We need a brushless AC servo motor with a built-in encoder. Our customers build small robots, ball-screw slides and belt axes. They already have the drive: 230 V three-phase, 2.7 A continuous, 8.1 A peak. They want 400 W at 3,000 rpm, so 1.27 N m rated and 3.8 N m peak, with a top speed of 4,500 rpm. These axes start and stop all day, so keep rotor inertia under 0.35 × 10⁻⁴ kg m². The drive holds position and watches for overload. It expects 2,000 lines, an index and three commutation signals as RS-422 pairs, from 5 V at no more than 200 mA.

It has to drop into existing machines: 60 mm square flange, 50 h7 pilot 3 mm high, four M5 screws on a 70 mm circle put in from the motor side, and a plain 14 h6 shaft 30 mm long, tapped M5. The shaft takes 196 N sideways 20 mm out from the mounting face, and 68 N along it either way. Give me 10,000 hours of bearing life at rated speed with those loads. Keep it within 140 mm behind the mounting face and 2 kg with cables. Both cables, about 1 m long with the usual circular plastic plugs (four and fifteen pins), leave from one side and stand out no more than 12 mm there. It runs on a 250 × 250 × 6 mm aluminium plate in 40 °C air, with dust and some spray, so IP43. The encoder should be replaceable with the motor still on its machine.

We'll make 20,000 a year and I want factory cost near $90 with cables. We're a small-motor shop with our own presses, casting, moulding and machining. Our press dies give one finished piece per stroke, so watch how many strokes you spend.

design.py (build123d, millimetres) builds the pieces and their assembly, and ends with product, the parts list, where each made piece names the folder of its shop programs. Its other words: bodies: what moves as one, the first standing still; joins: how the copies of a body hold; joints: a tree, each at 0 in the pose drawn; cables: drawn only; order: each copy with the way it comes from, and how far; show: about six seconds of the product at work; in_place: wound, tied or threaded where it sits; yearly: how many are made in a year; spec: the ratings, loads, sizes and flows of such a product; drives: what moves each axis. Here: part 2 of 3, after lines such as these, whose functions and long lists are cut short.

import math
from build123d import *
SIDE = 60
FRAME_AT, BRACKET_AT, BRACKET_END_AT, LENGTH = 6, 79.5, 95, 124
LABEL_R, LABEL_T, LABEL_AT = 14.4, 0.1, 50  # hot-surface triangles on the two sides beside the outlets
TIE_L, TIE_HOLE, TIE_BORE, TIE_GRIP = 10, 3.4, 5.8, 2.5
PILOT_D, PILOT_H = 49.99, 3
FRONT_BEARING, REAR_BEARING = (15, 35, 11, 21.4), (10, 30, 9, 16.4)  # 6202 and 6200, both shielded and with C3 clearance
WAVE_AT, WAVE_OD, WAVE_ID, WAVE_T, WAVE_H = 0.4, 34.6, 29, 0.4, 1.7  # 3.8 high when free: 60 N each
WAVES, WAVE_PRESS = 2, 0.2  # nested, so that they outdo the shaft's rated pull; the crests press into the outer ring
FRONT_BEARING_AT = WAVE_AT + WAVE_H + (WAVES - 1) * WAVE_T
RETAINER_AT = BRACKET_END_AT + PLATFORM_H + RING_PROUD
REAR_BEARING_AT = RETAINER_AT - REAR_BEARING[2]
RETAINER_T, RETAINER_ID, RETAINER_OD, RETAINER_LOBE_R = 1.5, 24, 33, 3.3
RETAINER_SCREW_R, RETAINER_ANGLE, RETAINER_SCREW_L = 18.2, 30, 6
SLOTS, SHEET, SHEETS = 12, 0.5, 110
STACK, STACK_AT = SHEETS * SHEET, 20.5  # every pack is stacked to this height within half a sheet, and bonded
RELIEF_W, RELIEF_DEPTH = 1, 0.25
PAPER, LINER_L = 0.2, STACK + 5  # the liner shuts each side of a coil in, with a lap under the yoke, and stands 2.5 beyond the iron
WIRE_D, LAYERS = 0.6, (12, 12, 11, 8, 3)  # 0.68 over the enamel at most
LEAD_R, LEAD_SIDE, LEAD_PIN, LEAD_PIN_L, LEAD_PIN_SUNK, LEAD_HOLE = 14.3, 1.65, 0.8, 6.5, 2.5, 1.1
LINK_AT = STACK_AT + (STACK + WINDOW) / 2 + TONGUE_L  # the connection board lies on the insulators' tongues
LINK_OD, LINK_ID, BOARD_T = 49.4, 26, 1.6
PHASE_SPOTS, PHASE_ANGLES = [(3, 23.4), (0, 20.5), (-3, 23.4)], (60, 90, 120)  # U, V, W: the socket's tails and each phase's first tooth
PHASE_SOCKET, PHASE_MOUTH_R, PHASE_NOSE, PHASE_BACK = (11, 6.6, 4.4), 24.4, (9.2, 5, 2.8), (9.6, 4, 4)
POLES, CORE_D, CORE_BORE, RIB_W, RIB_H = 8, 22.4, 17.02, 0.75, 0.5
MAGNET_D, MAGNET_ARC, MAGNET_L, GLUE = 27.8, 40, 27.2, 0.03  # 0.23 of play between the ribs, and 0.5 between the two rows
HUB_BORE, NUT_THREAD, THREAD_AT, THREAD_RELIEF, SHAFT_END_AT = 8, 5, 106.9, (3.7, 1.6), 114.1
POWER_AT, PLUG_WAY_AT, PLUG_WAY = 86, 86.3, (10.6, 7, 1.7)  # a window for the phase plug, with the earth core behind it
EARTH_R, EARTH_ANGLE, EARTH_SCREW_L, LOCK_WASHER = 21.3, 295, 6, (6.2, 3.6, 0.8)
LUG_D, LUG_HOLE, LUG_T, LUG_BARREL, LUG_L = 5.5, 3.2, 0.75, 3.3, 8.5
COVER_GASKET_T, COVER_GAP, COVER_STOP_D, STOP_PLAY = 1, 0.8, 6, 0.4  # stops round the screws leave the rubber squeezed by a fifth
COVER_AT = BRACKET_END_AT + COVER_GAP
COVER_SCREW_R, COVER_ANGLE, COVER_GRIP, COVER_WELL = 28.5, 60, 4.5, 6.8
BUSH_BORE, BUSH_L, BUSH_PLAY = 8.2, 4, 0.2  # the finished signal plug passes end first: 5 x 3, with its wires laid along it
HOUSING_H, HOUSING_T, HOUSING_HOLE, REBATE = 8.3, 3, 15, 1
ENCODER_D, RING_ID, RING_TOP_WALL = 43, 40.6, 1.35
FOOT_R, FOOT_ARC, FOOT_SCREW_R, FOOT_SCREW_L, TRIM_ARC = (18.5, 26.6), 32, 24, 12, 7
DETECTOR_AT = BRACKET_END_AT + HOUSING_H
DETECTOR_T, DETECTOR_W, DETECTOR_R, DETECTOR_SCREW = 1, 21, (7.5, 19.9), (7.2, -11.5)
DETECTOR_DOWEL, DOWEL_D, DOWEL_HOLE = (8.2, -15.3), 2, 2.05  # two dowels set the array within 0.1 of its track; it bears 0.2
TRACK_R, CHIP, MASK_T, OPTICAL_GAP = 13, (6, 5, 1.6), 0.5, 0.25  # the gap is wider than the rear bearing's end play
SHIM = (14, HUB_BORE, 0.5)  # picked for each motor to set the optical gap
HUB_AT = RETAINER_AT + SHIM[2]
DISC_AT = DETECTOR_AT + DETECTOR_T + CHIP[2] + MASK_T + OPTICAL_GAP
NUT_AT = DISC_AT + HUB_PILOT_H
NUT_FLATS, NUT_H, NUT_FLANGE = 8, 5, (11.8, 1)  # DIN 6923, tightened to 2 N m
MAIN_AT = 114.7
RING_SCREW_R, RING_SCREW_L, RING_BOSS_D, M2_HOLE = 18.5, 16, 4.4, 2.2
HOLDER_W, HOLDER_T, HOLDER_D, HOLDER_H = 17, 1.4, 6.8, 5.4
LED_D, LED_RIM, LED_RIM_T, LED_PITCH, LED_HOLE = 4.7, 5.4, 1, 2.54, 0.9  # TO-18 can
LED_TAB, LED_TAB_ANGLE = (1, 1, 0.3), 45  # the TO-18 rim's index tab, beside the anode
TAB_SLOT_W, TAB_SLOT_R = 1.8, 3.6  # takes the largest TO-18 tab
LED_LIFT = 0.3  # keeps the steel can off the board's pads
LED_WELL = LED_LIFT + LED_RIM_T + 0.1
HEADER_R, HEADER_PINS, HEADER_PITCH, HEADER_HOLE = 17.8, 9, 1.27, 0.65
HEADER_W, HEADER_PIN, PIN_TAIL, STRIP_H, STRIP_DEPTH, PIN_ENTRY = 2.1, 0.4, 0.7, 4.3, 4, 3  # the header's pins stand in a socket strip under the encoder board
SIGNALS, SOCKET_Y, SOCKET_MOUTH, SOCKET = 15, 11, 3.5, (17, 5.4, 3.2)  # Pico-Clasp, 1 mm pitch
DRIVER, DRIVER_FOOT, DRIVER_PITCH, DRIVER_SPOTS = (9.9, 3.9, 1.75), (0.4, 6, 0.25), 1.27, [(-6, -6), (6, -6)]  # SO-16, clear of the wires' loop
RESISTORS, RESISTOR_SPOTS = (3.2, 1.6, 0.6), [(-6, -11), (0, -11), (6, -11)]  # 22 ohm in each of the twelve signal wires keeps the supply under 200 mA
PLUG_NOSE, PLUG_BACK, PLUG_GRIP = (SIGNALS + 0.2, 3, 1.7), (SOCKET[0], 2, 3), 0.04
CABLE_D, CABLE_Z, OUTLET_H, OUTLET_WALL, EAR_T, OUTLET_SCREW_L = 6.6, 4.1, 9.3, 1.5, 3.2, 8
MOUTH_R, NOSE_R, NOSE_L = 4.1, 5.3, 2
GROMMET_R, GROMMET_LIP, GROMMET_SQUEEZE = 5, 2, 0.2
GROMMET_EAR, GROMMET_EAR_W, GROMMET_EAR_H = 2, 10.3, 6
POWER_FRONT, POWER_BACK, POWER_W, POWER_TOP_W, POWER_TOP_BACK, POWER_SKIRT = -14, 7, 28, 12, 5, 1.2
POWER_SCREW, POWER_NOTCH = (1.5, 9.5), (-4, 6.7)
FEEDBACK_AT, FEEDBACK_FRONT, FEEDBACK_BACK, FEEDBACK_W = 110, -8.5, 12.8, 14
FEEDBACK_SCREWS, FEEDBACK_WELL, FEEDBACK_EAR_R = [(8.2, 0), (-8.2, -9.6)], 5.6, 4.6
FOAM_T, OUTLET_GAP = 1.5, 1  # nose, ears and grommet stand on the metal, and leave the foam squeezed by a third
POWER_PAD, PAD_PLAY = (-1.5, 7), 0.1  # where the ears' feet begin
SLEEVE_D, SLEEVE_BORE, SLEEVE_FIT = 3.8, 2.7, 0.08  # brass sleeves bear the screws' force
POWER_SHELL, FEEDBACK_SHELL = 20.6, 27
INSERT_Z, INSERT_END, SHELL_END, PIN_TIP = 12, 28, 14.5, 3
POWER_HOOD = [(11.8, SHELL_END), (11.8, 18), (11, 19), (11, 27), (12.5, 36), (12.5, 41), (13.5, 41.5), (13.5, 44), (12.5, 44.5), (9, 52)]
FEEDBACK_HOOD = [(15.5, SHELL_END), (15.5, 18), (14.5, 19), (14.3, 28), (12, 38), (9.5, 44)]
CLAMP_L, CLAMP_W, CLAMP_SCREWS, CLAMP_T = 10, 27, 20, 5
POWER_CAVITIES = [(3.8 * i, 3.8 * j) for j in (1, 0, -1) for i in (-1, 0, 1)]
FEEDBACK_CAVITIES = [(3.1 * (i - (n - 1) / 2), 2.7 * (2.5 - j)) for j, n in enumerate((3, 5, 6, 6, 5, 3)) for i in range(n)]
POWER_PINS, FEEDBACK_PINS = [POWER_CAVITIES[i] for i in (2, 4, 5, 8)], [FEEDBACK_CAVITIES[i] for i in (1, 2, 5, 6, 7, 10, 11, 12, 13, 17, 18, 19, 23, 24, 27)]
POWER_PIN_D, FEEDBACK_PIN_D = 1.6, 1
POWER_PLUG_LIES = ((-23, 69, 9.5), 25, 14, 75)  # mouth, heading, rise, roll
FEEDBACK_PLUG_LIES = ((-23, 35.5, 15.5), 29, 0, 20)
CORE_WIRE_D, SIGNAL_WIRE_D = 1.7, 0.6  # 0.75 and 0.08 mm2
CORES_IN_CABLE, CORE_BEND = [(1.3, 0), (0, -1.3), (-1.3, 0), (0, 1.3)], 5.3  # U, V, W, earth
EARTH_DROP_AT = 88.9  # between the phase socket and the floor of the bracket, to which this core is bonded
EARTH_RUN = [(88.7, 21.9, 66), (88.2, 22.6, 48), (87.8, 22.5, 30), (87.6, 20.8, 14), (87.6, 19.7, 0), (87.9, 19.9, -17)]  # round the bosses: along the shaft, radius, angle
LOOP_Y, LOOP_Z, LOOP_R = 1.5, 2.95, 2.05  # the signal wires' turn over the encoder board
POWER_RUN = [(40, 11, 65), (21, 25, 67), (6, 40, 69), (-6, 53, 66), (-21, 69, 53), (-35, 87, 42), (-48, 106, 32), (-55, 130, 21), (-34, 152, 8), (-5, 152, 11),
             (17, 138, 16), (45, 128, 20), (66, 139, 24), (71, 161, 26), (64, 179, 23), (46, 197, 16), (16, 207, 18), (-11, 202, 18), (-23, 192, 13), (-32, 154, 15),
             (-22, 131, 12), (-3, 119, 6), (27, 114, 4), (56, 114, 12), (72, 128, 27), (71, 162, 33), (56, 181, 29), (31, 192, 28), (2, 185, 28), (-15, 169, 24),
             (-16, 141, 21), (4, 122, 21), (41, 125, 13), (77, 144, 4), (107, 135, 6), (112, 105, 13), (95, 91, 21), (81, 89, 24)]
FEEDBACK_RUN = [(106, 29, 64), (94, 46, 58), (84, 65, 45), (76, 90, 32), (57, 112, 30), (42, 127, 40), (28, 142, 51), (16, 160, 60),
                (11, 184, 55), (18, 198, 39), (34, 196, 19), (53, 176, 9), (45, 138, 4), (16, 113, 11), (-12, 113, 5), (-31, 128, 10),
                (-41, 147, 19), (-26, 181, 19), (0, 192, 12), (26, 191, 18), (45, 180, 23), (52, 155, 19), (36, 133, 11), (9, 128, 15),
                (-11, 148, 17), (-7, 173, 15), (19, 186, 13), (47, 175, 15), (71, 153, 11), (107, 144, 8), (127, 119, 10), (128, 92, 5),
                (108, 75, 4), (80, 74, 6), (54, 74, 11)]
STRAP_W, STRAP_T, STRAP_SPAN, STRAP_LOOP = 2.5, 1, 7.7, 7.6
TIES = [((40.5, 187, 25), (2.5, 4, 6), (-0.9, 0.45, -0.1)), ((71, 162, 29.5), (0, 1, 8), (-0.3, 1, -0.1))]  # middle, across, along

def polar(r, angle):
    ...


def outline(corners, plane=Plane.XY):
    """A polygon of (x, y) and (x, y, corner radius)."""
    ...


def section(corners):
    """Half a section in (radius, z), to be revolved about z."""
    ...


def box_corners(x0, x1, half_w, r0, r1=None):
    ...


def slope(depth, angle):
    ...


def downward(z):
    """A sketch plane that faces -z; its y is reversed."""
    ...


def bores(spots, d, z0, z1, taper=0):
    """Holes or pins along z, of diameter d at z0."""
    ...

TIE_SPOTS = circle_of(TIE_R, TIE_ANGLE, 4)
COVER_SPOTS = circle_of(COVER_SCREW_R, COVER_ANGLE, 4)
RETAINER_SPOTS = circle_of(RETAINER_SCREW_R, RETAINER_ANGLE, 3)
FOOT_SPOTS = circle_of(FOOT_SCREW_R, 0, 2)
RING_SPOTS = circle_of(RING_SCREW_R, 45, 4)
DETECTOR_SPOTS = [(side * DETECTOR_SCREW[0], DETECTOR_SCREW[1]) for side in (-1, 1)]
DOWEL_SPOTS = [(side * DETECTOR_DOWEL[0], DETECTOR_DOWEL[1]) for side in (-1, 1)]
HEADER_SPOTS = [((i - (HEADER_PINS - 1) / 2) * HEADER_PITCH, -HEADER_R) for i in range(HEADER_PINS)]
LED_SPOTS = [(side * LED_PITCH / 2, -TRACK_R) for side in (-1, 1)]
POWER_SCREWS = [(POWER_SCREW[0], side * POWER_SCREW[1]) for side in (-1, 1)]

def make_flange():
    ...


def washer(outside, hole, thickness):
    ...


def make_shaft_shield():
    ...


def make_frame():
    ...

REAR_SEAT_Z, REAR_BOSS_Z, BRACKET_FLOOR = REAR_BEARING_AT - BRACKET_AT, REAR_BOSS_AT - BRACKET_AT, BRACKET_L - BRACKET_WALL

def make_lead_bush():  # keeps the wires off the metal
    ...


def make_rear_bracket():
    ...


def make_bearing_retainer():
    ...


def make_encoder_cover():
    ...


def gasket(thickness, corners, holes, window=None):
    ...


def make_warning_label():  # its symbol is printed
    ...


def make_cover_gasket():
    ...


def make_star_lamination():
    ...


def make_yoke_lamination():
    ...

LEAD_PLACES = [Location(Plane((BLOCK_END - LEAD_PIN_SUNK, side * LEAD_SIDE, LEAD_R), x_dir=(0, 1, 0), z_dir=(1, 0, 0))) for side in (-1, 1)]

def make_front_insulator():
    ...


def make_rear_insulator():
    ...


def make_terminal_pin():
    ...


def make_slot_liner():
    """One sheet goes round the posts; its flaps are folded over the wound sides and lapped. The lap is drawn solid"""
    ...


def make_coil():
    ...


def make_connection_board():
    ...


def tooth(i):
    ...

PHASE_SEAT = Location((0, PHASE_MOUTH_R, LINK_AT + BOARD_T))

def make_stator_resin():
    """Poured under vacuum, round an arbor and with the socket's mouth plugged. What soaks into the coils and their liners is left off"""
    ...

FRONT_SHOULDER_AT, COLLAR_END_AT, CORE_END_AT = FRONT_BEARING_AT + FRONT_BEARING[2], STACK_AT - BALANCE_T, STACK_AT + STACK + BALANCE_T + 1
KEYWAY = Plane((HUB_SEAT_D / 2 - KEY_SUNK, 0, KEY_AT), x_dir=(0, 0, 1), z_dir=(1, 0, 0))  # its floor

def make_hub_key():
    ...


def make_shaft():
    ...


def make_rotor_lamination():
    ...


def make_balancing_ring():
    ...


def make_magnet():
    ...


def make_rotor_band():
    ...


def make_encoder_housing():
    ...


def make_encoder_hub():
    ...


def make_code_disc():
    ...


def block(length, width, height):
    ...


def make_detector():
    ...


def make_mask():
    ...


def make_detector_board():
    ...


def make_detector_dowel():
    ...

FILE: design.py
def make_encoder_board():
    with BuildPart() as board:
        with BuildSketch():
            Circle(ENCODER_D / 2)
        extrude(amount=BOARD_T)
        for spots, d in ((RING_SPOTS, M2_HOLE), (HEADER_SPOTS, HEADER_HOLE), (LED_SPOTS, LED_HOLE)):
            add(bores(spots, d, 0, BOARD_T), mode=Mode.SUBTRACT)
    return board.part


def led_well():
    """Room for the LED's rim and its tab, below z = 0."""
    with BuildPart() as well:
        with BuildSketch():
            with Locations((0, -TRACK_R)):
                Circle(LED_RIM / 2 + 0.1)
                SlotCenterPoint(polar(TAB_SLOT_R / 2, LED_TAB_ANGLE), polar(TAB_SLOT_R, LED_TAB_ANGLE), TAB_SLOT_W)
        extrude(amount=-LED_WELL)
    return well.part


def make_dust_ring():
    """Hangs from z = 0, where the encoder board lies on it."""
    posts, r = MAIN_AT - DETECTOR_AT, ENCODER_D / 2
    with BuildPart() as ring:
        revolve(section([(r - RING_TOP_WALL, 0), (r, 0), (r - 0.15, -posts - REBATE), (RING_ID / 2, -posts - REBATE)]), axis=Axis.Z)
        with BuildSketch(downward(0)):  # four screw posts, tied to the wall
            with PolarLocations(RING_SCREW_R, 4, 45):
                Circle(RING_BOSS_D / 2)
                Rectangle(RING_BOSS_D / 2, RING_BOSS_D, align=(Align.MIN, Align.CENTER))
        extrude(amount=posts, taper=0.6)
        with BuildSketch():  # the shelf for the LED, with a slot for the socket strip
            Circle(r - RING_TOP_WALL / 2)
            with Locations((0, HOLDER_D / 2 + 1 - TRACK_R - HOLDER_W / 2)):
                RectangleRounded(HOLDER_W, HOLDER_W, 2, mode=Mode.INTERSECT)
            with Locations((0, -HEADER_R)):
                RectangleRounded(HEADER_PINS * HEADER_PITCH + 0.6, HEADER_W + 0.5, 0.3, mode=Mode.SUBTRACT)
        extrude(amount=-HOLDER_T)
        add(bores([(0, -TRACK_R)], HOLDER_D, 0, -HOLDER_H, 1))
        add(bores([(0, -TRACK_R)], LED_D + 0.1, 0, -HOLDER_H), mode=Mode.SUBTRACT)
        add(led_well(), mode=Mode.SUBTRACT)
        add(bores(RING_SPOTS, M2_HOLE, 0, -posts, -0.6), mode=Mode.SUBTRACT)
    return ring.part


def make_led():
    with BuildPart() as led:
        revolve(section([(0, 0), (LED_RIM / 2, 0), (LED_RIM / 2, LED_RIM_T), (LED_D / 2, LED_RIM_T), (LED_D / 2, 4.8), (2, 4.8), (2, 6.2, 1.3), (0, 6.2)]), axis=Axis.Z)
        with BuildSketch():
            Rectangle(LED_RIM / 2 + LED_TAB[0], LED_TAB[1], rotation=-LED_TAB_ANGLE, align=(Align.MIN, Align.CENTER))
        extrude(amount=LED_TAB[2])
        add(bores([(x, 0) for x, _ in LED_SPOTS], 0.5, 0, -LED_LIFT - BOARD_T - 0.8))
    return led.part


def make_header():
    with BuildPart() as header:
        add(block(HEADER_PINS * HEADER_PITCH, HEADER_W, 1))
        with BuildSketch(Plane.XY.offset(-DETECTOR_T - PIN_TAIL)):
            with GridLocations(HEADER_PITCH, 0, HEADER_PINS, 1):
                Rectangle(HEADER_PIN, HEADER_PIN)
        extrude(amount=MAIN_AT - STRIP_H + PIN_ENTRY - DETECTOR_AT + PIN_TAIL)
    return header.part


def make_socket_strip():
    with BuildPart() as strip:
        add(block(HEADER_PINS * HEADER_PITCH, HEADER_W, STRIP_H))
        with BuildSketch(Plane.XY.offset(STRIP_H)):  # each opening as narrow as its contact springs
            with GridLocations(HEADER_PITCH, 0, HEADER_PINS, 1):
                Rectangle(HEADER_PIN + 0.2, HEADER_PIN)
        extrude(amount=-STRIP_DEPTH, mode=Mode.SUBTRACT)
        with BuildSketch():
            with GridLocations(HEADER_PITCH, 0, HEADER_PINS, 1):
                Rectangle(HEADER_PIN, 0.25)
        extrude(amount=-BOARD_T - PIN_TAIL)
    return strip.part


def make_line_driver():
    with BuildPart() as driver:
        add(block(*DRIVER))
        with GridLocations(DRIVER_PITCH, 0, 8, 1):
            Box(*DRIVER_FOOT, align=(Align.CENTER, Align.CENTER, Align.MIN))
    return driver.part


def make_resistor_array():
    return block(*RESISTORS)


def key_rib(size, nose):
    return Pos(nose[0] / 2 - 1.1, -nose[1] / 2) * block(0.5, nose[1], (size[2] - nose[2]) / 2 + 0.3)


def socket(size, nose, tails=()):
    """The mouth lies at y = 0; a rib in its floor keys the plug."""
    with BuildPart() as shroud:
        Box(*size, align=(Align.CENTER, Align.MAX, Align.MIN))
        with Locations((0, 0, size[2] / 2)):
            Box(*nose, align=(Align.CENTER, Align.MAX, Align.CENTER), mode=Mode.SUBTRACT)
        add([key_rib(size, nose), *bores(tails, LEAD_PIN, 0, -BOARD_T - 0.4)])
    return shroud.part


def plug(size, nose, back):
    with BuildPart() as housing:
        with Locations((0, 0, size[2] / 2)):
            Box(*nose[:2], nose[2] + PLUG_GRIP, align=(Align.CENTER, Align.MAX, Align.CENTER))
            Box(*back, align=(Align.CENTER, Align.MIN, Align.CENTER))
        add(key_rib(size, nose), mode=Mode.SUBTRACT)
    return housing.part


def make_board_socket():
    return socket(SOCKET, PLUG_NOSE)


def make_board_plug():
    return plug(SOCKET, PLUG_NOSE, PLUG_BACK)


def make_phase_socket():
    return socket(PHASE_SOCKET, PHASE_NOSE, [(x, y - PHASE_MOUTH_R) for x, y in PHASE_SPOTS])


def make_phase_plug():
    return plug(PHASE_SOCKET, PHASE_NOSE, PHASE_BACK)


# ================================================================ Cable outlets
LEAN = 0.15


def arch(r, x, foot=0):
    """A round top about the cable on two legs, across x; a foot takes them down through the gasket's thickness."""
    with BuildSketch(Plane.YZ.offset(x)) as shape:
        with BuildLine():
            ThreePointArc((r, CABLE_Z), (0, CABLE_Z + r), (-r, CABLE_Z))
            Polyline((-r, CABLE_Z), (-r - LEAN, 0), (r + LEAN, 0), (r, CABLE_Z))
        make_face()
        if foot:
            Rectangle(2 * (r + LEAN), foot, align=(Align.CENTER, Align.MAX))
    return shape.sketch


def nose(front):
    with BuildPart() as bridge:
        extrude(arch(NOSE_R, front - NOSE_L, OUTLET_GAP), amount=NOSE_L, dir=(1, 0, 0))
        extrude(arch(NOSE_R, front), amount=OUTLET_WALL - 0.2, dir=(1, 0, 0))
    return bridge.part


def mouth(front):
    """The way for the grommet through an outlet's nose and wall."""
    with BuildPart() as way:
        extrude(arch(MOUTH_R, front - NOSE_L, OUTLET_GAP), amount=NOSE_L + OUTLET_WALL + 1, dir=(1, 0, 0))
    return way.part


def grommet_notch(front):
    """The gasket closes round the grommet's foot."""
    half, end = MOUTH_R + LEAN + GROMMET_SQUEEZE / 2, front + OUTLET_WALL
    return [(front, half), (end, half), (end, -half), (front, -half)]


def make_outlet_sleeve():
    with BuildPart() as sleeve:
        add(washer(SLEEVE_D, SLEEVE_BORE, OUTLET_GAP + EAR_T))
        chamfer(sleeve.edges().filter_by(GeomType.CIRCLE).group_by(Axis.Z)[0].sort_by(SortBy.RADIUS)[-1], 0.15)
    return sleeve.part


def wedge(wall):
    """The power outlet's shape, or the room in it."""
    flank = (POWER_W - POWER_TOP_W) / 2 / (OUTLET_H - POWER_SKIRT)
    inset, front, height = wall * math.hypot(1, flank), POWER_FRONT + wall, OUTLET_H - wall * 0.9
    top_half = POWER_W / 2 - inset - flank * (height - POWER_SKIRT)
    r = 0.6 if wall else 1.2
    with BuildPart() as shape:
        loft([outline(box_corners(front, POWER_BACK - wall, POWER_W / 2 - inset + 0.05, r)),
              outline(box_corners(front + 0.03, POWER_BACK - wall - 0.05, POWER_W / 2 - inset, r), Plane.XY.offset(POWER_SKIRT)),
              outline(box_corners(front + 0.25, POWER_TOP_BACK - wall, top_half, r), Plane.XY.offset(height))], ruled=True)
        fillet(shape.faces().sort_by(Axis.Z)[-1].edges(), 0.7 * r)
        for side in (-1, 1):  # notches for the screw heads
            x, y = POWER_NOTCH[0] - wall, POWER_NOTCH[1] - wall
            corners = [(x, side * y, 2 + wall), (POWER_W, side * y), (POWER_W, side * POWER_W), (x, side * POWER_W)]
            extrude(outline(corners, downward(OUTLET_H)), amount=OUTLET_H if wall else OUTLET_H - EAR_T, taper=1.5, mode=Mode.SUBTRACT)
    return shape.part


def make_power_outlet():
    with BuildPart() as outlet:
        add(wedge(0))
        add(nose(POWER_FRONT))
        add(wedge(OUTLET_WALL), mode=Mode.SUBTRACT)
        add(mouth(POWER_FRONT), mode=Mode.SUBTRACT)
        for side in (-1, 1):  # feet under the ears
            x, inner, outer = POWER_PAD[0], side * POWER_PAD[1], side * (POWER_W / 2 + 0.05)
            extrude(outline([(x, inner), (POWER_BACK, inner), (POWER_BACK, outer, 1.2), (x, outer)]), amount=-OUTLET_GAP)
        add(bores(POWER_SCREWS, SLEEVE_D - SLEEVE_FIT, -OUTLET_GAP, EAR_T), mode=Mode.SUBTRACT)
    return outlet.part


def make_power_gasket():
    x, y, window = POWER_PAD[0] - PAD_PLAY, POWER_PAD[1] - PAD_PLAY, PLUG_WAY_AT - POWER_AT
    half = [(POWER_BACK, y), (x, y), (x, POWER_W / 2), (POWER_FRONT, POWER_W / 2, 1.2)]
    corners = [*half, *grommet_notch(POWER_FRONT), *[(c[0], -c[1], *c[2:]) for c in half[::-1]]]
    return gasket(FOAM_T, corners, [], box_corners(window - PLUG_WAY[1] / 2, window + PLUG_WAY[1] / 2, PHASE_BACK[0] / 2 + 0.1, 0.8))


def feedback_room():
    back = FEEDBACK_SCREWS[0][0] - FEEDBACK_WELL / 2 - 1.1
    with BuildPart() as room:
        extrude(outline(box_corners(FEEDBACK_FRONT + OUTLET_WALL, back, FEEDBACK_W / 2 - OUTLET_WALL + 0.1, 0.7, 1.5)), amount=OUTLET_H - OUTLET_WALL + 0.2, taper=1.5)
        fillet(room.faces().sort_by(Axis.Z)[-1].edges(), 0.4)
    return room.part


def feedback_pockets():  # core out the block beside the screw well
    with BuildPart() as pockets:
        with BuildSketch():
            with Locations((FEEDBACK_SCREWS[0][0], 0)), GridLocations(0, FEEDBACK_WELL + 3.8, 1, 2):
                SlotOverall(4.4, 1.6)
        extrude(amount=OUTLET_H - OUTLET_WALL - 0.5, taper=1)
    return pockets.part


def ear_corners():
    (x, y), r = FEEDBACK_SCREWS[1], FEEDBACK_EAR_R
    return [(x - r, y - r, r - 0.1), (x + r, y - r, r - 0.1)]


def make_feedback_outlet():
    (x, _), half = FEEDBACK_SCREWS[1], FEEDBACK_W / 2
    with BuildPart() as outlet:
        extrude(outline(box_corners(FEEDBACK_FRONT, FEEDBACK_BACK, half, 1.6, 4)), amount=OUTLET_H, taper=2.5)
        fillet(outlet.faces().sort_by(Axis.Z)[-1].edges(), 1)
        add(nose(FEEDBACK_FRONT))
        extrude(outline([*ear_corners(), (x + FEEDBACK_EAR_R, 1 - half), (x - FEEDBACK_EAR_R, 1 - half, 1)]), amount=EAR_T)
        add(feedback_room(), mode=Mode.SUBTRACT)
        add(feedback_pockets(), mode=Mode.SUBTRACT)
        add(mouth(FEEDBACK_FRONT), mode=Mode.SUBTRACT)
        add(bores(FEEDBACK_SCREWS[:1], FEEDBACK_WELL, OUTLET_H, EAR_T, 1.5), mode=Mode.SUBTRACT)
        extrude(outline([*ear_corners(), (x + FEEDBACK_EAR_R, -half - PAD_PLAY), (x - FEEDBACK_EAR_R, -half - PAD_PLAY)]), amount=-OUTLET_GAP)  # the ear's foot
        add(bores(FEEDBACK_SCREWS, SLEEVE_D - SLEEVE_FIT, -OUTLET_GAP, EAR_T), mode=Mode.SUBTRACT)
    return outlet.part


def make_feedback_gasket():
    corners = box_corners(FEEDBACK_FRONT, FEEDBACK_BACK, FEEDBACK_W / 2, 0.8, 4) + grommet_notch(FEEDBACK_FRONT)
    return gasket(FOAM_T, corners, [(FEEDBACK_SCREWS[:1], SLEEVE_D + STOP_PLAY), ([(0, 0)], BUSH_BORE)])


GROMMET_NECK = NOSE_L + OUTLET_WALL + 0.1


def make_grommet():
    """Moulded onto the cable's sheath; x = 0 is the tip of the outlet's nose, which squeezes its neck against the metal."""
    with BuildPart() as grommet:
        extrude(arch(GROMMET_R, -GROMMET_LIP, OUTLET_GAP), amount=GROMMET_LIP, dir=(1, 0, 0))
        extrude(arch(MOUTH_R + GROMMET_SQUEEZE, 0, OUTLET_GAP), amount=GROMMET_NECK, dir=(1, 0, 0))
        extrude(arch(MOUTH_R + GROMMET_SQUEEZE, GROMMET_NECK), amount=GROMMET_EAR, dir=(1, 0, 0))
        with Locations((GROMMET_NECK, 0, 0)):  # ears behind the wall take the cable's pull
            Box(GROMMET_EAR, GROMMET_EAR_W, GROMMET_EAR_H, align=(Align.MIN, Align.CENTER, Align.MIN))
        with BuildSketch(Plane.YZ.offset(-GROMMET_LIP)):
            with Locations((0, CABLE_Z)):
                Circle(CABLE_D / 2)
        extrude(amount=GROMMET_LIP + GROMMET_NECK + GROMMET_EAR, mode=Mode.SUBTRACT)
    return grommet.part


# ================================================================ Bought parts
def receptacle(shell, cavities, pin_d):
    r = shell / 2
    thread = [p for z in (1.2, 4.4, 7.6) for p in ((r - 0.9, z), (r, z + 0.5), (r, z + 1.7), (r - 0.9, z + 2.2))]  # coupling thread
    with BuildPart() as body:
        revolve(section([(0, INSERT_Z), (r - 2.2, INSERT_Z), (r - 2.2, 0.4), (r - 1.8, 0), (r - 0.9, 0), *thread, (r - 0.9, SHELL_END - 2.5), (r + 0.8, SHELL_END - 2.5),
                         (r + 0.8, SHELL_END), (r - 1.2, SHELL_END), (r - 1.2, INSERT_END), (0, INSERT_END)]), axis=Axis.Z)
        with Locations(*[Rot(0, 0, angle) * Pos(r - 2.2, 0) for angle in (90, 170, 235, 305, 10)]):  # keyways
            Box(1.2, 1.6, INSERT_Z, align=(Align.CENTER, Align.CENTER, Align.MIN), mode=Mode.SUBTRACT)
        add(bores(cavities, pin_d + 0.6, INSERT_Z, INSERT_END), mode=Mode.SUBTRACT)
    return body.part


def contacts(spots, pin_d):
    with BuildPart() as pin:
        revolve(section([(0, PIN_TIP), (pin_d / 2, PIN_TIP, pin_d / 2 - 0.1), (pin_d / 2, INSERT_Z), (pin_d / 2 + 0.3, INSERT_Z), (pin_d / 2 + 0.3, INSERT_END), (0, INSERT_END)]), axis=Axis.Z)
    with BuildPart() as pins:
        with Locations(*spots):
            add(pin.part)
    return pins.part


CLAMP_SPOTS = [(side * CLAMP_SCREWS / 2, 0) for side in (-1, 1)]


def clamp_plane(hood, y):
    return Plane((0, y, hood[-1][1] + CLAMP_L / 2), x_dir=(1, 0, 0), z_dir=(0, 1, 0))


def backshell(shell, hood):
    (r, end), bore = hood[-1], shell / 2 - 1.2
    with BuildPart() as body:
        revolve(section([(bore, SHELL_END), *hood, (CABLE_D / 2 + 0.5, end), (CABLE_D / 2 + 0.5, end - 2), (r - 2, end - 2), (bore, INSERT_END + 2)]), axis=Axis.Z)
        with PolarLocations(hood[2][0], 8, 22.5):  # grip ribs
            with Locations((0, 0, hood[1][1])):
                Box(1.4, 1.8, hood[3][1] - hood[1][1], align=(Align.CENTER, Align.CENTER, Align.MIN))
        with BuildSketch(clamp_plane(hood, -0.5)):  # saddle
            RectangleRounded(CLAMP_W, CLAMP_L, 3)
            with Locations(*CLAMP_SPOTS):
                Circle(1.45, mode=Mode.SUBTRACT)
        extrude(amount=-CLAMP_T - 1)
        add(bores([(0, 0)], CABLE_D, end, end + CLAMP_L), mode=Mode.SUBTRACT)
    return body.part


def clamp_bar(hood):
    with BuildPart() as bar:
        with BuildSketch(clamp_plane(hood, 0.5)):
            SlotOverall(CLAMP_W, CLAMP_L - 3)
            with Locations(*CLAMP_SPOTS):
                Circle(1.5, mode=Mode.SUBTRACT)
        extrude(amount=CLAMP_T)
        add(bores([(0, 0)], CABLE_D, hood[-1][1], hood[-1][1] + CLAMP_L), mode=Mode.SUBTRACT)
    return bar.part


def clamp_screws(hood):
    with BuildPart() as screws:
        with Locations(clamp_plane(hood, 0.5 + CLAMP_T)):
            with Locations(*CLAMP_SPOTS):
                add(screw("pan", 2.9, 2 * CLAMP_T + 1))
    return screws.part


HEADS = {("cap", 2): (3.8, 2, 1.5), ("cap", 2.5): (4.5, 2.5, 2), ("cap", 3): (5.5, 3, 2.5), ("button", 2.5): (4.7, 1.4, 1.5),
         ("pan", 2): (4, 1.6, 2), ("pan", 2.5): (5, 2.1, 2.6), ("pan", 2.9): (5.5, 2.4, 3), ("pan", 3): (5.6, 2.4, 3)}  # across, high, drive


def screw(kind, d, length):
    across, high, drive = HEADS[kind, d]
    with BuildPart() as bolt:
        revolve(section([(0, -length), (0.38 * d, -length), (d / 2, 0.12 * d - length), (d / 2, 0), (across / 2, 0),
                         (across / 2, high, high * {"cap": 0.1, "pan": 0.55, "button": 0.85}[kind]), (0, high)]), axis=Axis.Z)
        with BuildSketch(Plane.XY.offset(high)):
            if kind == "pan":
                Rectangle(drive, drive / 4)
                Rectangle(drive / 4, drive)
            else:
                RegularPolygon(drive / 2, 6, major_radius=False)
        extrude(amount=-0.55 * high, mode=Mode.SUBTRACT)
    return bolt.part


def make_hub_nut():  # the locking teeth under its flange are left off
    across, edge = NUT_FLANGE
    with BuildPart() as nut:
        with BuildSketch():
            RegularPolygon(NUT_FLATS / 2, 6, major_radius=False)
        extrude(amount=NUT_H)
        revolve(section([(0, 0), (across / 2, 0), (across / 2, edge), (0, edge + slope(across / 2, 24))]), axis=Axis.Z)
        add(bores([(0, 0)], NUT_THREAD, 0, NUT_H), mode=Mode.SUBTRACT)
    return nut.part


def ball_track(bearing, play=0):
    bore, outside = bearing[:2]
    return Solid.make_torus((bore + outside) / 4, 0.13 * (outside - bore) + play, Plane.XY.offset(bearing[2] / 2))


def inner_ring(bearing):
    bore, _, width, middle = bearing
    with BuildPart() as ring:
        add(washer(middle, bore, width))
        add(ball_track(bearing, 0.03), mode=Mode.SUBTRACT)
    return ring.part


def outer_ring(bearing):
    _, outside, width, middle = bearing
    with BuildPart() as ring:
        add(washer(outside, middle + 0.2, width))
        chamfer(ring.edges().filter_by(GeomType.CIRCLE).sort_by(SortBy.RADIUS)[-2:], 0.3)
        add(ball_track(bearing))
    return ring.part


def make_wave_washer():
    rise = (WAVE_H + WAVE_PRESS - WAVE_T) / 2
    rims = [Edge.make_spline([(*polar(d / 2, a), rise + polar(rise, 3 * a)[0]) for a in range(0, 360, 10)], periodic=True) for d in (WAVE_ID, WAVE_OD)]
    with BuildPart() as spring:
        extrude(Face.make_surface_from_curves(*rims), amount=WAVE_T, dir=(0, 0, 1))
    return spring.part


def make_earth_lug():
    with BuildPart() as lug:
        with BuildSketch():
            Circle(LUG_D / 2)
            Rectangle(LUG_L / 2 + 0.5, LUG_BARREL - 0.5, align=(Align.MIN, Align.CENTER))
            Circle(LUG_HOLE / 2, mode=Mode.SUBTRACT)
        extrude(amount=LUG_T)
        with BuildSketch(Plane.YZ.offset(LUG_L / 2)):
            with Locations((0, LUG_BARREL / 2 + 0.05)):
                Circle(LUG_BARREL / 2)
                Circle(LUG_BARREL / 2 - LUG_T, mode=Mode.SUBTRACT)
        extrude(amount=LUG_L / 2)
    return lug.part


def make_cable_tie():
    """Drawn round two cables that lie side by side along x."""
    with BuildPart() as tie:
        with BuildSketch():
            SlotCenterToCenter(STRAP_SPAN, STRAP_LOOP + 2 * STRAP_T)
            SlotCenterToCenter(STRAP_SPAN, STRAP_LOOP, mode=Mode.SUBTRACT)
        extrude(amount=STRAP_W / 2, both=True)
        with Locations((0, STRAP_LOOP / 2 + STRAP_T / 2, 0)):
            Box(5, 3.6, 4.7, align=(Align.CENTER, Align.MIN, Align.CENTER))
    return tie.part


# ================================================================ Places
AXIS = Location(Plane((0, 0, SIDE / 2), x_dir=(0, 1, 0), z_dir=(1, 0, 0)))
SEAT_Z, FOAM_SINK = SIDE + OUTLET_GAP, (FOAM_T + OUTLET_GAP) / 2


def at(x, spot=(0, 0), angle=0):
    """On the shaft's axis or beside it, facing the encoder."""
    return AXIS * Location((*spot, x), (0, 0, angle))


def facing_front(x, spot, angle=0):
    return at(x, spot, angle) * Rot(180, 0, 0)


def lying(mouth_at, heading, rise, roll):
    along = Vector(*polar(polar(1, rise)[0], heading), polar(1, rise)[1])
    return Location(Plane(mouth_at, x_dir=(*polar(1, heading + 90), 0), z_dir=along)) * Rot(0, 0, roll)


def round_cables(middle, across, along):
    return Location(Plane(middle, x_dir=Vector(along).cross(Vector(across)).cross(Vector(along)), z_dir=along))


POWER_SEAT, FEEDBACK_SEAT = Location((POWER_AT, 0, SEAT_Z)), Location((FEEDBACK_AT, 0, SEAT_Z), (0, 0, -90))
POWER_PLUG, FEEDBACK_PLUG = lying(*POWER_PLUG_LIES), lying(*FEEDBACK_PLUG_LIES)
LUG_PLACE = facing_front(BRACKET_AT + BRACKET_FLOOR, polar(EARTH_R, EARTH_ANGLE), EARTH_ANGLE + 100)
SOCKET_PLACE = at(MAIN_AT + BOARD_T, (0, SOCKET_Y - SOCKET_MOUTH), 180)
PHASE_PLACE = AXIS * PHASE_SEAT

if __name__ == "__main__":
    star, yoke, core, ring = make_star_lamination(), make_yoke_lamination(), make_rotor_lamination(), make_balancing_ring()
    front_end, rear_end, liner, coil, pin = make_front_insulator(), make_rear_insulator(), make_slot_liner(), make_coil(), make_terminal_pin()
    magnet, dowel, grommet, sleeve, tie = make_magnet(), make_detector_dowel(), make_grommet(), make_outlet_sleeve(), make_cable_tie()
    body_screw, outlet_screw = screw("cap", 3, TIE_L), screw("pan", 2.5, OUTLET_SCREW_L)
    retainer_screw, foot_screw = screw("button", 2.5, RETAINER_SCREW_L), screw("cap", 2.5, FOOT_SCREW_L)
    detector_screw, ring_screw = screw("pan", 2, DETECTOR_T + HOUSING_T), screw("pan", 2, RING_SCREW_L)
    wave = make_wave_washer()
    driver, resistors, label = make_line_driver(), make_resistor_array(), make_warning_label()
    sheets = [at(STACK_AT + i * SHEET) for i in range(SHEETS)]
    teeth = [AXIS * tooth(i) for i in range(SLOTS)]
    assembly = Compound(children=[
        at(FRAME_AT) * make_frame(),  # Frame-1
        at(0) * make_flange(),  # Flange-1
        at(-PILOT_H) * make_shaft_shield(),  # Shaft shield-1
        at(BRACKET_AT) * make_rear_bracket(),  # Rear bracket-1
        at(COVER_AT - (COVER_GASKET_T + COVER_GAP) / 2) * make_cover_gasket(),  # Cover gasket-1
        at(COVER_AT) * make_encoder_cover(),  # Encoder cover-1
        *[Location(Plane((LABEL_AT, side * SIDE / 2, SIDE / 2), x_dir=(-side, 0, 0), z_dir=(0, side, 0))) * label for side in (-1, 1)],  # Warning label
        *[facing_front(FRAME_AT - TIE_GRIP, spot) * body_screw for spot in TIE_SPOTS],  # Body screw
        *[at(BRACKET_AT + TIE_GRIP, spot) * body_screw for spot in TIE_SPOTS],  # Body screw
        *[at(COVER_AT + COVER_GRIP, spot) * body_screw for spot in COVER_SPOTS],  # Body screw
        *[place * star for place in sheets],  # Star lamination
        *[place * yoke for place in sheets],  # Yoke lamination
        *[place * Rot(0, 0, 180) * front_end for place in teeth],  # Front insulator
        *[place * rear_end for place in teeth],  # Rear insulator
        *[place * lead * pin for place in teeth for lead in LEAD_PLACES],  # Terminal pin
        *[place * liner for place in teeth],  # Slot liner
        *[place * coil for place in teeth],  # Coil
        at(LINK_AT) * make_connection_board(),  # Connection board-1
        PHASE_PLACE * make_phase_socket(),  # Phase socket-1
        PHASE_PLACE * make_phase_plug(),  # Phase plug-1
        at(0) * make_stator_resin(),  # Stator resin-1
        LUG_PLACE * make_earth_lug(),  # Earth lug-1
        LUG_PLACE * Pos(0, 0, LUG_T) * washer(*LOCK_WASHER),  # Lock washer-1
        LUG_PLACE * Pos(0, 0, LUG_T + LOCK_WASHER[2]) * screw("pan", 3, EARTH_SCREW_L),  # Earth screw-1
        at(0) * make_shaft(),  # Shaft-1
        *[at(x) * ring for x in (COLLAR_END_AT, STACK_AT + STACK)],  # Balancing ring
        *[place * core for place in sheets],  # Rotor lamination
        *[at(x, angle=360 * i / POLES) * magnet for x in (STACK_AT + GLUE, STACK_AT + STACK - GLUE - MAGNET_L) for i in range(POLES)],  # Magnet
        at(STACK_AT) * make_rotor_band(),  # Rotor band-1
        *[at(WAVE_AT + i * WAVE_T) * wave for i in range(WAVES)],  # Wave washer
        at(FRONT_BEARING_AT) * inner_ring(FRONT_BEARING),  # Front bearing inner ring-1
        at(FRONT_BEARING_AT) * outer_ring(FRONT_BEARING),  # Front bearing outer ring-1
        at(REAR_BEARING_AT) * inner_ring(REAR_BEARING),  # Rear bearing inner ring-1
        at(REAR_BEARING_AT) * outer_ring(REAR_BEARING),  # Rear bearing outer ring-1
        at(RETAINER_AT) * make_bearing_retainer(),  # Bearing retainer-1
        *[at(RETAINER_AT + RETAINER_T, spot) * retainer_screw for spot in RETAINER_SPOTS],  # Retainer screw
        at(BRACKET_END_AT) * make_encoder_housing(),  # Encoder housing-1
        *[at(DETECTOR_AT - REBATE, spot) * foot_screw for spot in FOOT_SPOTS],  # Encoder screw
        *[at(DETECTOR_AT - HOUSING_T, spot) * dowel for spot in DOWEL_SPOTS],  # Detector dowel
        at(DETECTOR_AT) * make_detector_board(),  # Detector board-1
        at(DETECTOR_AT + DETECTOR_T, (0, -TRACK_R)) * make_detector(),  # Detector array-1
        at(DETECTOR_AT + DETECTOR_T + CHIP[2], (0, -TRACK_R)) * make_mask(),  # Mask-1
        at(DETECTOR_AT + DETECTOR_T, (0, -HEADER_R)) * make_header(),  # Board header-1
        *[at(DETECTOR_AT + DETECTOR_T, spot) * detector_screw for spot in DETECTOR_SPOTS],  # Detector screw
        at(RETAINER_AT) * washer(*SHIM),  # Shim ring-1
        at(0) * Location(KEYWAY) * make_hub_key(),  # Hub key-1
        at(HUB_AT) * make_encoder_hub(),  # Encoder hub-1
        at(DISC_AT) * make_code_disc(),  # Code disc-1
        at(NUT_AT) * make_hub_nut(),  # Hub nut-1
        at(MAIN_AT) * make_dust_ring(),  # Dust ring-1
        facing_front(MAIN_AT - LED_LIFT, (0, -TRACK_R)) * make_led(),  # LED-1
        facing_front(MAIN_AT, (0, -HEADER_R)) * make_socket_strip(),  # Socket strip-1
        at(MAIN_AT) * make_encoder_board(),  # Encoder board-1
        *[at(MAIN_AT + BOARD_T, spot) * driver for spot in DRIVER_SPOTS],  # Line driver
        *[at(MAIN_AT + BOARD_T, spot) * resistors for spot in RESISTOR_SPOTS],  # Resistor array
        *[at(MAIN_AT + BOARD_T, spot) * ring_screw for spot in RING_SPOTS],  # Board screw
        SOCKET_PLACE * make_board_socket(),  # Board socket-1
        SOCKET_PLACE * make_board_plug(),  # Board plug-1
        FEEDBACK_SEAT * Pos(0, 0, -OUTLET_GAP) * make_lead_bush(),  # Lead bush-1
        POWER_SEAT * Pos(0, 0, -FOAM_SINK) * make_power_gasket(),  # Power gasket-1
        POWER_SEAT * Pos(POWER_FRONT - NOSE_L, 0, 0) * grommet,  # Grommet-1
        POWER_SEAT * make_power_outlet(),  # Power outlet-1
        *[POWER_SEAT * Pos(*spot, -OUTLET_GAP) * sleeve for spot in POWER_SCREWS],  # Outlet sleeve
        *[POWER_SEAT * Pos(*spot, EAR_T) * outlet_screw for spot in POWER_SCREWS],  # Outlet screw
        FEEDBACK_SEAT * Pos(0, 0, -FOAM_SINK) * make_feedback_gasket(),  # Feedback gasket-1
        FEEDBACK_SEAT * Pos(FEEDBACK_FRONT - NOSE_L, 0, 0) * grommet,  # Grommet-2
        FEEDBACK_SEAT * make_feedback_outlet(),  # Feedback outlet-1
        *[FEEDBACK_SEAT * Pos(*spot, -OUTLET_GAP) * sleeve for spot in FEEDBACK_SCREWS],  # Outlet sleeve
        *[FEEDBACK_SEAT * Pos(*spot, EAR_T) * outlet_screw for spot in FEEDBACK_SCREWS],  # Outlet screw
        POWER_PLUG * receptacle(POWER_SHELL, POWER_CAVITIES, POWER_PIN_D),  # Power connector-1
        POWER_PLUG * contacts(POWER_PINS, POWER_PIN_D),  # Power pins-1
        POWER_PLUG * backshell(POWER_SHELL, POWER_HOOD),  # Power backshell-1
        POWER_PLUG * clamp_bar(POWER_HOOD),  # Power clamp bar-1
        POWER_PLUG * clamp_screws(POWER_HOOD),  # Power clamp screws-1
        FEEDBACK_PLUG * receptacle(FEEDBACK_SHELL, FEEDBACK_CAVITIES, FEEDBACK_PIN_D),  # Feedback connector-1
        FEEDBACK_PLUG * contacts(FEEDBACK_PINS, FEEDBACK_PIN_D),  # Feedback pins-1
        FEEDBACK_PLUG * backshell(FEEDBACK_SHELL, FEEDBACK_HOOD),  # Feedback backshell-1
        FEEDBACK_PLUG * clamp_bar(FEEDBACK_HOOD),  # Feedback clamp bar-1
        FEEDBACK_PLUG * clamp_screws(FEEDBACK_HOOD),  # Feedback clamp screws-1
        *[round_cables(*place) * tie for place in TIES],  # Cable tie
    ])


# ================================================================ Product
def made(name, material, finish):
    return {name: {"folder": name.lower().replace(" ", "_"), "material": material, "finish": finish}}


def bought(name, sold_as, material, finish, grams, **more):
    return {name: {"bought": sold_as, "material": material, "finish": finish, "grams": grams, **more}}


def connector(kind, sold_as, grams):
    parts = [("connector", "nylon", "black plastic"), ("pins", "brass", "gold"), ("backshell", "nylon", "black plastic"), ("clamp bar", "nylon", "black plastic"), ("clamp screws", "steel", "zinc steel")]
    return {f"{kind} {part}": {"bought": sold_as, "material": material, "finish": finish, "grams": g} for (part, material, finish), g in zip(parts, grams)}


def copies(name, count, first=1):
    return [f"{name}-{i}" for i in range(first, first + count)]


def way(place, point, direction):
    """A point of a cable and its heading, given in a piece's own frame."""
    start = (place * Pos(*point)).position
    return ["stator", list(start), list(((place * Pos(*Vector(point) + Vector(direction))).position - start).normalized())]


def laid(start, run, end):
    """Between its held ends a cable passes each point of its run along the circle through that point's neighbours."""
    points = [Vector(p) for p in (start[-1][1], *run, end[0][1])]
    return start + [["stator", list(b), list(((b - a) * (c - b).length ** 2 + (c - b) * (b - a).length ** 2).normalized())] for a, b, c in zip(points, points[1:], points[2:])] + end


def cable(seat, front, run, plug, hood, finish):
    """From inside its grommet, through the coil, into its connector's clamp."""
    clamp_end = hood[-1][1] + CLAMP_L
    start = [way(seat, (x, 0, CABLE_Z), (-1, 0, 0)) for x in (front + OUTLET_WALL + GROMMET_EAR, front - NOSE_L - GROMMET_LIP)]
    end = [way(plug, (0, 0, z), (0, 0, -1)) for z in (clamp_end, hood[-1][1] - 2)]
    return {"d": CABLE_D, "finish": finish, "through": laid(start, run, end)}


def power_cores():
    """U, V and W bend down into their plug. Earth drops behind it and goes round to its lug, with slack for lifting the plug."""
    def dropping(core, x, y):
        start, top = POWER_FRONT + OUTLET_WALL + GROMMET_EAR, CABLE_Z + core[1]
        bend = [(x - CORE_BEND + forward, core[0] + share * (y - core[0]), top - CORE_BEND + up, forward, up, drift * (y - core[0]))
                for (forward, up), share, drift in ((polar(CORE_BEND, 90), 0.3, 0.6), (polar(CORE_BEND, 45), 0.8, 0.5), (polar(CORE_BEND, 0), 1, 0))]
        return [way(POWER_SEAT, (start, core[0], top), (1, 0, 0)), *[way(POWER_SEAT, point, (up, side, -forward)) for *point, forward, up, side in bend]]

    plug_x = LINK_AT + BOARD_T + PHASE_SOCKET[2] / 2 - POWER_AT
    runs = [dropping(core, plug_x, y) + [way(PHASE_PLACE, (y, PHASE_BACK[1] - 0.5, PHASE_SOCKET[2] / 2), (0, -1, 0))] for core, (y, _) in zip(CORES_IN_CABLE, PHASE_SPOTS)]
    sideways = [way(at(EARTH_DROP_AT), (CORE_BEND - across, SIDE / 2 - 3.5 - down, 0), (down, -across, 0)) for across, down in (polar(CORE_BEND, angle) for angle in (0, 45, 90))]
    runs.append(laid(dropping(CORES_IN_CABLE[3], EARTH_DROP_AT - POWER_AT, 0) + sideways, [at(along, polar(r, angle)).position for along, r, angle in EARTH_RUN],
                     [way(LUG_PLACE, (LUG_L, 0, LUG_BARREL / 2), (-1, 0, 0))]))
    return [{"d": CORE_WIRE_D, "finish": f"{colour} plastic", "through": run} for run, colour in zip(runs, ("red", "white", "black", "green"))]


def signal_wires():
    """From the feedback cable through the cover, over the socket and back up into its plug: the loop lets the cover be drawn off before the plug is pulled."""
    wires, board = [], at(MAIN_AT + BOARD_T)
    for i in range(SIGNALS):
        column, row, x = i // 3 - 2, i % 3 - 1, i - SIGNALS // 2
        wires.append({"d": SIGNAL_WIRE_D, "finish": ("red plastic", "black plastic", "blue plastic", "white plastic", "yellow plastic")[i % 5], "through": [
            way(FEEDBACK_SEAT, (FEEDBACK_FRONT + OUTLET_WALL + GROMMET_EAR, 0.9 * row, CABLE_Z - 0.8 * column), (1, 0, 0)),
            way(FEEDBACK_SEAT, (-0.8 * column, 0.9 * row - 0.2, 0.9 - BUSH_L + 0.4 * row), (0, -0.1, -1)),
            way(board, (0.8 * x, ENCODER_D / 2 - 0.3, 1.6), (0, -1, 1.6)),
            way(board, (x, SOCKET_Y, LOOP_Z + LOOP_R), (0, -1, 0)),
            *[way(board, (x, LOOP_Y + polar(LOOP_R, angle)[0], LOOP_Z + polar(LOOP_R, angle)[1]), (0, *polar(1, angle + 90))) for angle in range(90, 271, 36)],
            way(SOCKET_PLACE, (-x, PLUG_BACK[1], SOCKET[2] / 2), (0, -1, 0))]})
    return wires


def pin_wires(plug, hood, pins, d):
    """From the end of the sheath to the crimp pins."""
    spread = (CABLE_D - d) / 2 / max(math.hypot(*pin) for pin in pins) * 0.85
    return [{"d": d, "finish": "white plastic", "through": [way(plug, (x * spread, y * spread, hood[-1][1] - 2), (0, 0, -1)), way(plug, (x, y, INSERT_END), (0, 0, -1))]} for x, y in pins]


REARWARD, FORWARD, UP = [1, 0, 0], [-1, 0, 0], [0, 0, 1]


def put(names, direction, travel):
    return {"put": names if isinstance(names, list) else [names], "from": list(direction), "travel": travel}


def outward(angle):
    return [0, *polar(1, angle)]


def stack(names, travel):
    return [{"put": names[:1]}, *[put(name, REARWARD, travel) for name in names[1:]]]


STARS, YOKES, CORES = copies("Star lamination", SHEETS), copies("Yoke lamination", SHEETS), copies("Rotor lamination", SHEETS)
FRONT_ENDS, REAR_ENDS, LINERS, COILS = (copies(name, SLOTS) for name in ("Front insulator", "Rear insulator", "Slot liner", "Coil"))
PINS, MAGNETS, SLEEVES = copies("Terminal pin", 2 * SLOTS), copies("Magnet", 2 * POLES), copies("Outlet sleeve", 4)
ENCODER_CHIPS, LABELS = copies("Line driver", 2) + copies("Resistor array", 3), copies("Warning label", 2)
DETECTOR = ("phased-array encoder sensor with bonded reticle, 2000 lines at radius 13, index and U V W, field 2 x 3.2, "
            "push-pull cells, comparators with hysteresis, LED current control, 400 kHz, 5 V 10 mA, 120 C")
CONNECTOR_PARTS = ["connector-1", "pins-1", "backshell-1", "clamp bar-1", "clamp screws-1"]

product = {
    "name": "Brushless AC servo motor, 60 mm frame, 400 W",
    "yearly": 20000,
    "pieces": {
        **made("Frame", "aluminium 6063-T6", "black paint"),
        **made("Flange", "aluminium A380", "aluminium"),
        **made("Shaft shield", "stainless steel 304", "stainless steel"),
        **made("Rear bracket", "aluminium A380", "black paint"),
        **made("Encoder cover", "aluminium A380", "black paint"),
        **made("Star lamination", "electrical steel M400-50A", "grey steel"),
        **made("Yoke lamination", "electrical steel M400-50A", "grey steel"),
        **made("Front insulator", "PPS-GF40", "beige plastic"),
        **made("Rear insulator", "PPS-GF40", "beige plastic"),
        **made("Connection board", "FR4", "green"),
        **made("Shaft", "steel C45", "ground steel"),
        **made("Rotor lamination", "electrical steel M400-50A", "grey steel"),
        **made("Balancing ring", "brass C260", "brass"),
        **made("Bearing retainer", "spring steel", "blackened steel"),
        **made("Encoder housing", "aluminium A380", "aluminium"),
        **made("Encoder hub", "brass C360", "brass"),
        **made("Dust ring", "PBT-GF30", "black plastic"),
        **made("Detector board", "FR4", "green"),
        **made("Encoder board", "FR4", "green"),
        **made("Power outlet", "PA6-GF30 V0", "black plastic"),
        **made("Feedback outlet", "PA6-GF30 V0", "black plastic"),
        **made("Lead bush", "PA6-GF30 V0", "black plastic"),
        **made("Grommet", "rubber NBR", "black rubber"),
        **made("Cover gasket", "rubber NBR", "black rubber"),
        **made("Power gasket", "foam", "black rubber"),  # closed-cell EPDM
        **made("Feedback gasket", "foam", "black rubber"),
        **bought("Coil", f"self-bonding enamelled copper winding wire {WIRE_D} mm, class H, {sum(LAYERS)} turns", "copper", "copper", 16),
        **bought("Slot liner", f"aramid insulating paper tape {PAPER} mm, class H, 6 kV", "aramid paper", "cream plastic", 0.6, flexible=True),
        **bought("Terminal pin", f"tinned bronze terminal pin {LEAD_PIN} x {LEAD_PIN_L}, knurled", "phosphor bronze", "tin", 0.03),
        **bought("Stator resin", "epoxy potting resin, 1 W/mK, class H, 20 kV/mm", "epoxy", "black plastic", 26),
        **bought("Phase socket", "keyed side-entry header, 3 ways, 3 mm pitch, staggered tails, 300 V 8.5 A, 125 C", "lcp", "black plastic", 0.5),
        **bought("Phase plug", "keyed crimp plug, 3 ways, 3 mm pitch, 300 V 8.5 A, 125 C", "lcp", "black plastic", 0.6),
        **bought("Magnet", f"neodymium arc magnet N45SH, {MAGNET_D} x 22.5 x {MAGNET_L}, {MAGNET_ARC} degrees", "neodymium", "nickel", 4.8),
        **bought("Rotor band", "glass banding tape with epoxy, 0.2 mm", "glass fibre", "amber plastic", 2),
        **bought("Wave washer", "wave spring washer for bearing 6202, 34.6 x 29 x 0.4, 60 N", "spring steel", "bright steel", 0.9, flexible=True),
        "Detector dowel": {"bought": f"ISO2338 {DOWEL_D}x{HOUSING_T + DETECTOR_T}"},
        "Front bearing inner ring": {"bought": "BEARING 6202"},
        "Front bearing outer ring": {"bought": "BEARING 6202"},
        "Rear bearing inner ring": {"bought": "BEARING 6200"},
        "Rear bearing outer ring": {"bought": "BEARING 6200"},
        **bought("Code disc", "chrome on glass code disc 31 x 1, 2000 lines, index and 8-pole U V W tracks", "glass", "clear", 1.8),
        **bought("Mask", DETECTOR, "glass", "clear", 0.04),
        **bought("Detector array", DETECTOR, "epoxy", "black plastic", 0.1),
        **bought("LED", "point-source infrared LED with collimating lens, TO-18, beam 4 mm within 2 degrees, 850 nm, 1.5 V 50 mA, 125 C", "steel", "nickel", 0.3),
        **bought("Board header", f"stacking pin header 1x{HEADER_PINS}, 1.27 mm pitch, 1 A, 125 C", "brass", "gold", 0.2),
        **bought("Socket strip", f"pin header, female 1x{HEADER_PINS}, 1.27 mm pitch, 4.3 mm high, 1 A, 125 C", "lcp", "black plastic", 0.1),
        **bought("Board socket", "Pico-Clasp side-entry header, 15 ways, 50 V 1 A, 105 C", "nylon", "white plastic", 0.3),
        **bought("Board plug", "Pico-Clasp crimp plug, 15 ways, 50 V 1 A, 105 C", "nylon", "white plastic", 0.2),
        **bought("Line driver", "quad RS-422 line driver, SO-16, 5 V, 125 C", "epoxy", "black plastic", 0.15),
        **bought("Resistor array", "resistor array, 4 separate resistors of 22 ohm, 3.2 x 1.6, 125 C", "epoxy", "black plastic", 0.01),
        **bought("Warning label", "self-adhesive hot-surface warning label, triangle with 25 mm sides, printed aluminium foil, 150 C", "aluminium", "yellow plastic", 0.1),
        **bought("Outlet sleeve", f"knurled brass compression sleeve for M2.5, {SLEEVE_D} x {OUTLET_GAP + EAR_T}", "brass", "brass", 0.2),
        **bought("Earth lug", "bare crimp ring terminal M3, 0.5-1.5 mm2", "copper", "tin", 0.4),
        **bought("Lock washer", "spring lock washer M3, DIN 127 B, 3.1 x 6.2 x 0.8", "zinc steel", "zinc steel", 0.1),  # drawn flat and without its split
        **bought("Shim ring", "shim ring 8 x 14 x 0.5, steel, DIN 988", "steel", "steel", 0.4),
        **bought("Hub key", "parallel key DIN6885 A 2 x 2 x 8, steel C45", "steel C45", "bright steel", 0.24),
        **bought("Hub nut", "serrated flange nut M5, class 8, zinc plated, DIN 6923", "steel", "zinc steel", 2.1,
                 threads=[{"male": False, "d": NUT_THREAD, "pitch": 0.8, "from": [0, 0, 0], "to": [0, 0, NUT_H]}]),
        **bought("Cable tie", "cable tie 2.5 x 100, nylon, 80 N", "pa66", "natural white nylon", 0.3, flexible=True),
        **connector("Power", "circular plastic connector, shell 13, 9 places, 4 pins 600 V 13 A, with cable clamp", (7, 2, 11, 1, 1.4)),
        **connector("Feedback", "circular plastic connector, shell 17, 28 places, 15 pins 250 V 5 A, with cable clamp", (12, 3, 12, 1, 1.4)),
        # These screws, but for the earth screw, have a patch of thread locker, which is no join here
        "Body screw": {"bought": f"ISO4762 M3x{TIE_L}", "finish": "blackened steel"},
        "Retainer screw": {"bought": f"ISO7380 M2.5x{RETAINER_SCREW_L}"},
        "Encoder screw": {"bought": f"ISO4762 M2.5x{FOOT_SCREW_L}"},
        "Detector screw": {"bought": f"ISO7045 M2x{DETECTOR_T + HOUSING_T}"},
        "Board screw": {"bought": f"ISO7045 M2x{RING_SCREW_L}"},
        "Outlet screw": {"bought": f"ISO7045 M2.5x{OUTLET_SCREW_L}", "finish": "blackened steel"},
        "Earth screw": {"bought": f"ISO7045 M3x{EARTH_SCREW_L}"},
    },
    "bodies": {"stator": ["Frame-1"],
               "rotor": ["Shaft-1", *CORES, *MAGNETS, "Rotor band-1", *copies("Balancing ring", 2), "Front bearing inner ring-1", "Rear bearing inner ring-1",
                         "Shim ring-1", "Hub key-1", "Encoder hub-1", "Code disc-1", "Hub nut-1"]},
    "joins": [
        *[[a, b, "glue"] for names in (STARS, YOKES, CORES) for a, b in zip(names, names[1:])],  # bonding varnish
        *[[a, b, "press"] for a, b in zip(STARS, YOKES)],
        *[[name, "Frame-1", "press"] for name in YOKES[round(RELIEF_W / SHEET):]],  # the frame is shrunk on; the first sheets lie in its relief
        *[[name, "Shaft-1", "press"] for name in [*CORES, *copies("Balancing ring", 2), "Front bearing inner ring-1", "Rear bearing inner ring-1"]],
        *[[a, b, "glue"] for names in (FRONT_ENDS, REAR_ENDS, COILS) for a, b in zip(names, LINERS)],  # the paper's adhesive and the wire's bonding coat
        *[join for i, name in enumerate(PINS) for join in ([name, REAR_ENDS[i // 2], "press"], [name, COILS[i // 2], "solder"], [name, "Connection board-1", "solder"])],
        ["Phase socket-1", "Connection board-1", "solder"],
        *[["Stator resin-1", name, "glue"] for name in ["Frame-1", STARS[0], STARS[-1], YOKES[0], YOKES[-1], *COILS, *LINERS, "Connection board-1"]],
        *[[name, f"Balancing ring-{i // POLES + 1}", "glue"] for i, name in enumerate(MAGNETS)],
        *[["Rotor band-1", name, "glue"] for name in MAGNETS],
        ["Shaft shield-1", "Flange-1", "glue"],
        ["Code disc-1", "Encoder hub-1", "glue"],
        *[[name, "Encoder housing-1", "press"] for name in copies("Detector dowel", 2)],
        ["Mask-1", "Detector array-1", "glue"],  # aligned and bonded by the sensor's maker
        ["Detector array-1", "Detector board-1", "solder"],
        ["Board header-1", "Detector board-1", "solder"],
        ["Socket strip-1", "Encoder board-1", "solder"],
        ["LED-1", "Encoder board-1", "solder"],  # in a jig that sets its stand-off
        ["Board socket-1", "Encoder board-1", "solder"],
        *[[name, "Encoder board-1", "solder"] for name in ENCODER_CHIPS],
        *[[name, "Frame-1", "glue"] for name in LABELS],
        *[[f"{kind} plug-1", f"{kind} socket-1", "press"] for kind in ("Board", "Phase")],  # friction locks that a finger undoes
        *[[name, f"{('Power', 'Feedback')[i // 2]} outlet-1", "press"] for i, name in enumerate(SLEEVES)],
    ],
    "joints": [{"name": "shaft", "type": "hinge", "on": "stator", "moves": "rotor", "at": [0, 0, SIDE / 2], "axis": REARWARD}],
    "drives": [{"joint": "shaft", "by": ["Coil-1", "Magnet-1"], "rated": 1.27, "peak": 3.8, "speed": 4500 * 6, "brake": False}],
    # Power: three phases from the servo drive, 230 V, 2.7 A continuous and 8.1 A peak; black cable, 4 x 0.75 mm2, cores rated 125 C; U, V, W by the phase plug to the connection board, earth to the rear bracket.
    # Encoder: 5 V 0.2 A from the drive; grey cable; A, B, index, U, V, W as RS-422 pairs, and the shield, from the encoder board's socket to the drive's feedback input; cores rated 125 C.
    # The fuses, the overload trip, the stop circuit and the current limit are the drive's; the motor has no brake.
    "cables": [
        cable(POWER_SEAT, POWER_FRONT, POWER_RUN, POWER_PLUG, POWER_HOOD, "black rubber"),
        cable(FEEDBACK_SEAT, FEEDBACK_FRONT, FEEDBACK_RUN, FEEDBACK_PLUG, FEEDBACK_HOOD, "#66625a plastic"),
        *power_cores(),
        *signal_wires(),
        *pin_wires(POWER_PLUG, POWER_HOOD, POWER_PINS, CORE_WIRE_D),
        *pin_wires(FEEDBACK_PLUG, FEEDBACK_HOOD, FEEDBACK_PINS, SIGNAL_WIRE_D),
    ],
    "order": [
        # Each coil is wound on a mandrel of the tooth's shape, baked, and pushed from there onto its tooth
        *[{"group": f"wound coil {i + 1}", "steps": [
            {"put": [REAR_ENDS[i]]}, put(PINS[2 * i:2 * i + 2], REARWARD, 5), put(FRONT_ENDS[i], FORWARD, 5),
            {"put": [LINERS[i]], "in_place": "wound"}, {"put": [COILS[i]], "in_place": "wound"}]} for i in range(SLOTS)],
        {"group": "yoke", "steps": stack(YOKES, 5)},
        {"group": "connection board", "steps": [{"put": ["Connection board-1"]}, put("Phase socket-1", REARWARD, 5)]},
        {"group": "wound stator", "steps": [
            *stack(STARS, 5),
            *[put(f"@wound coil {i + 1}", outward(360 * i / SLOTS), 20) for i in range(SLOTS)],
            put("@yoke", FORWARD, 70),  # at 180 C it has 0.07 of play, and drops over the insulators' noses onto the plate that the star stands on
            put("@connection board", REARWARD, 10)]},  # its socket one tooth on from the yoke's tongue
        {"group": "rotor core", "steps": stack(CORES, 5)},  # bonded on a keyed arbor
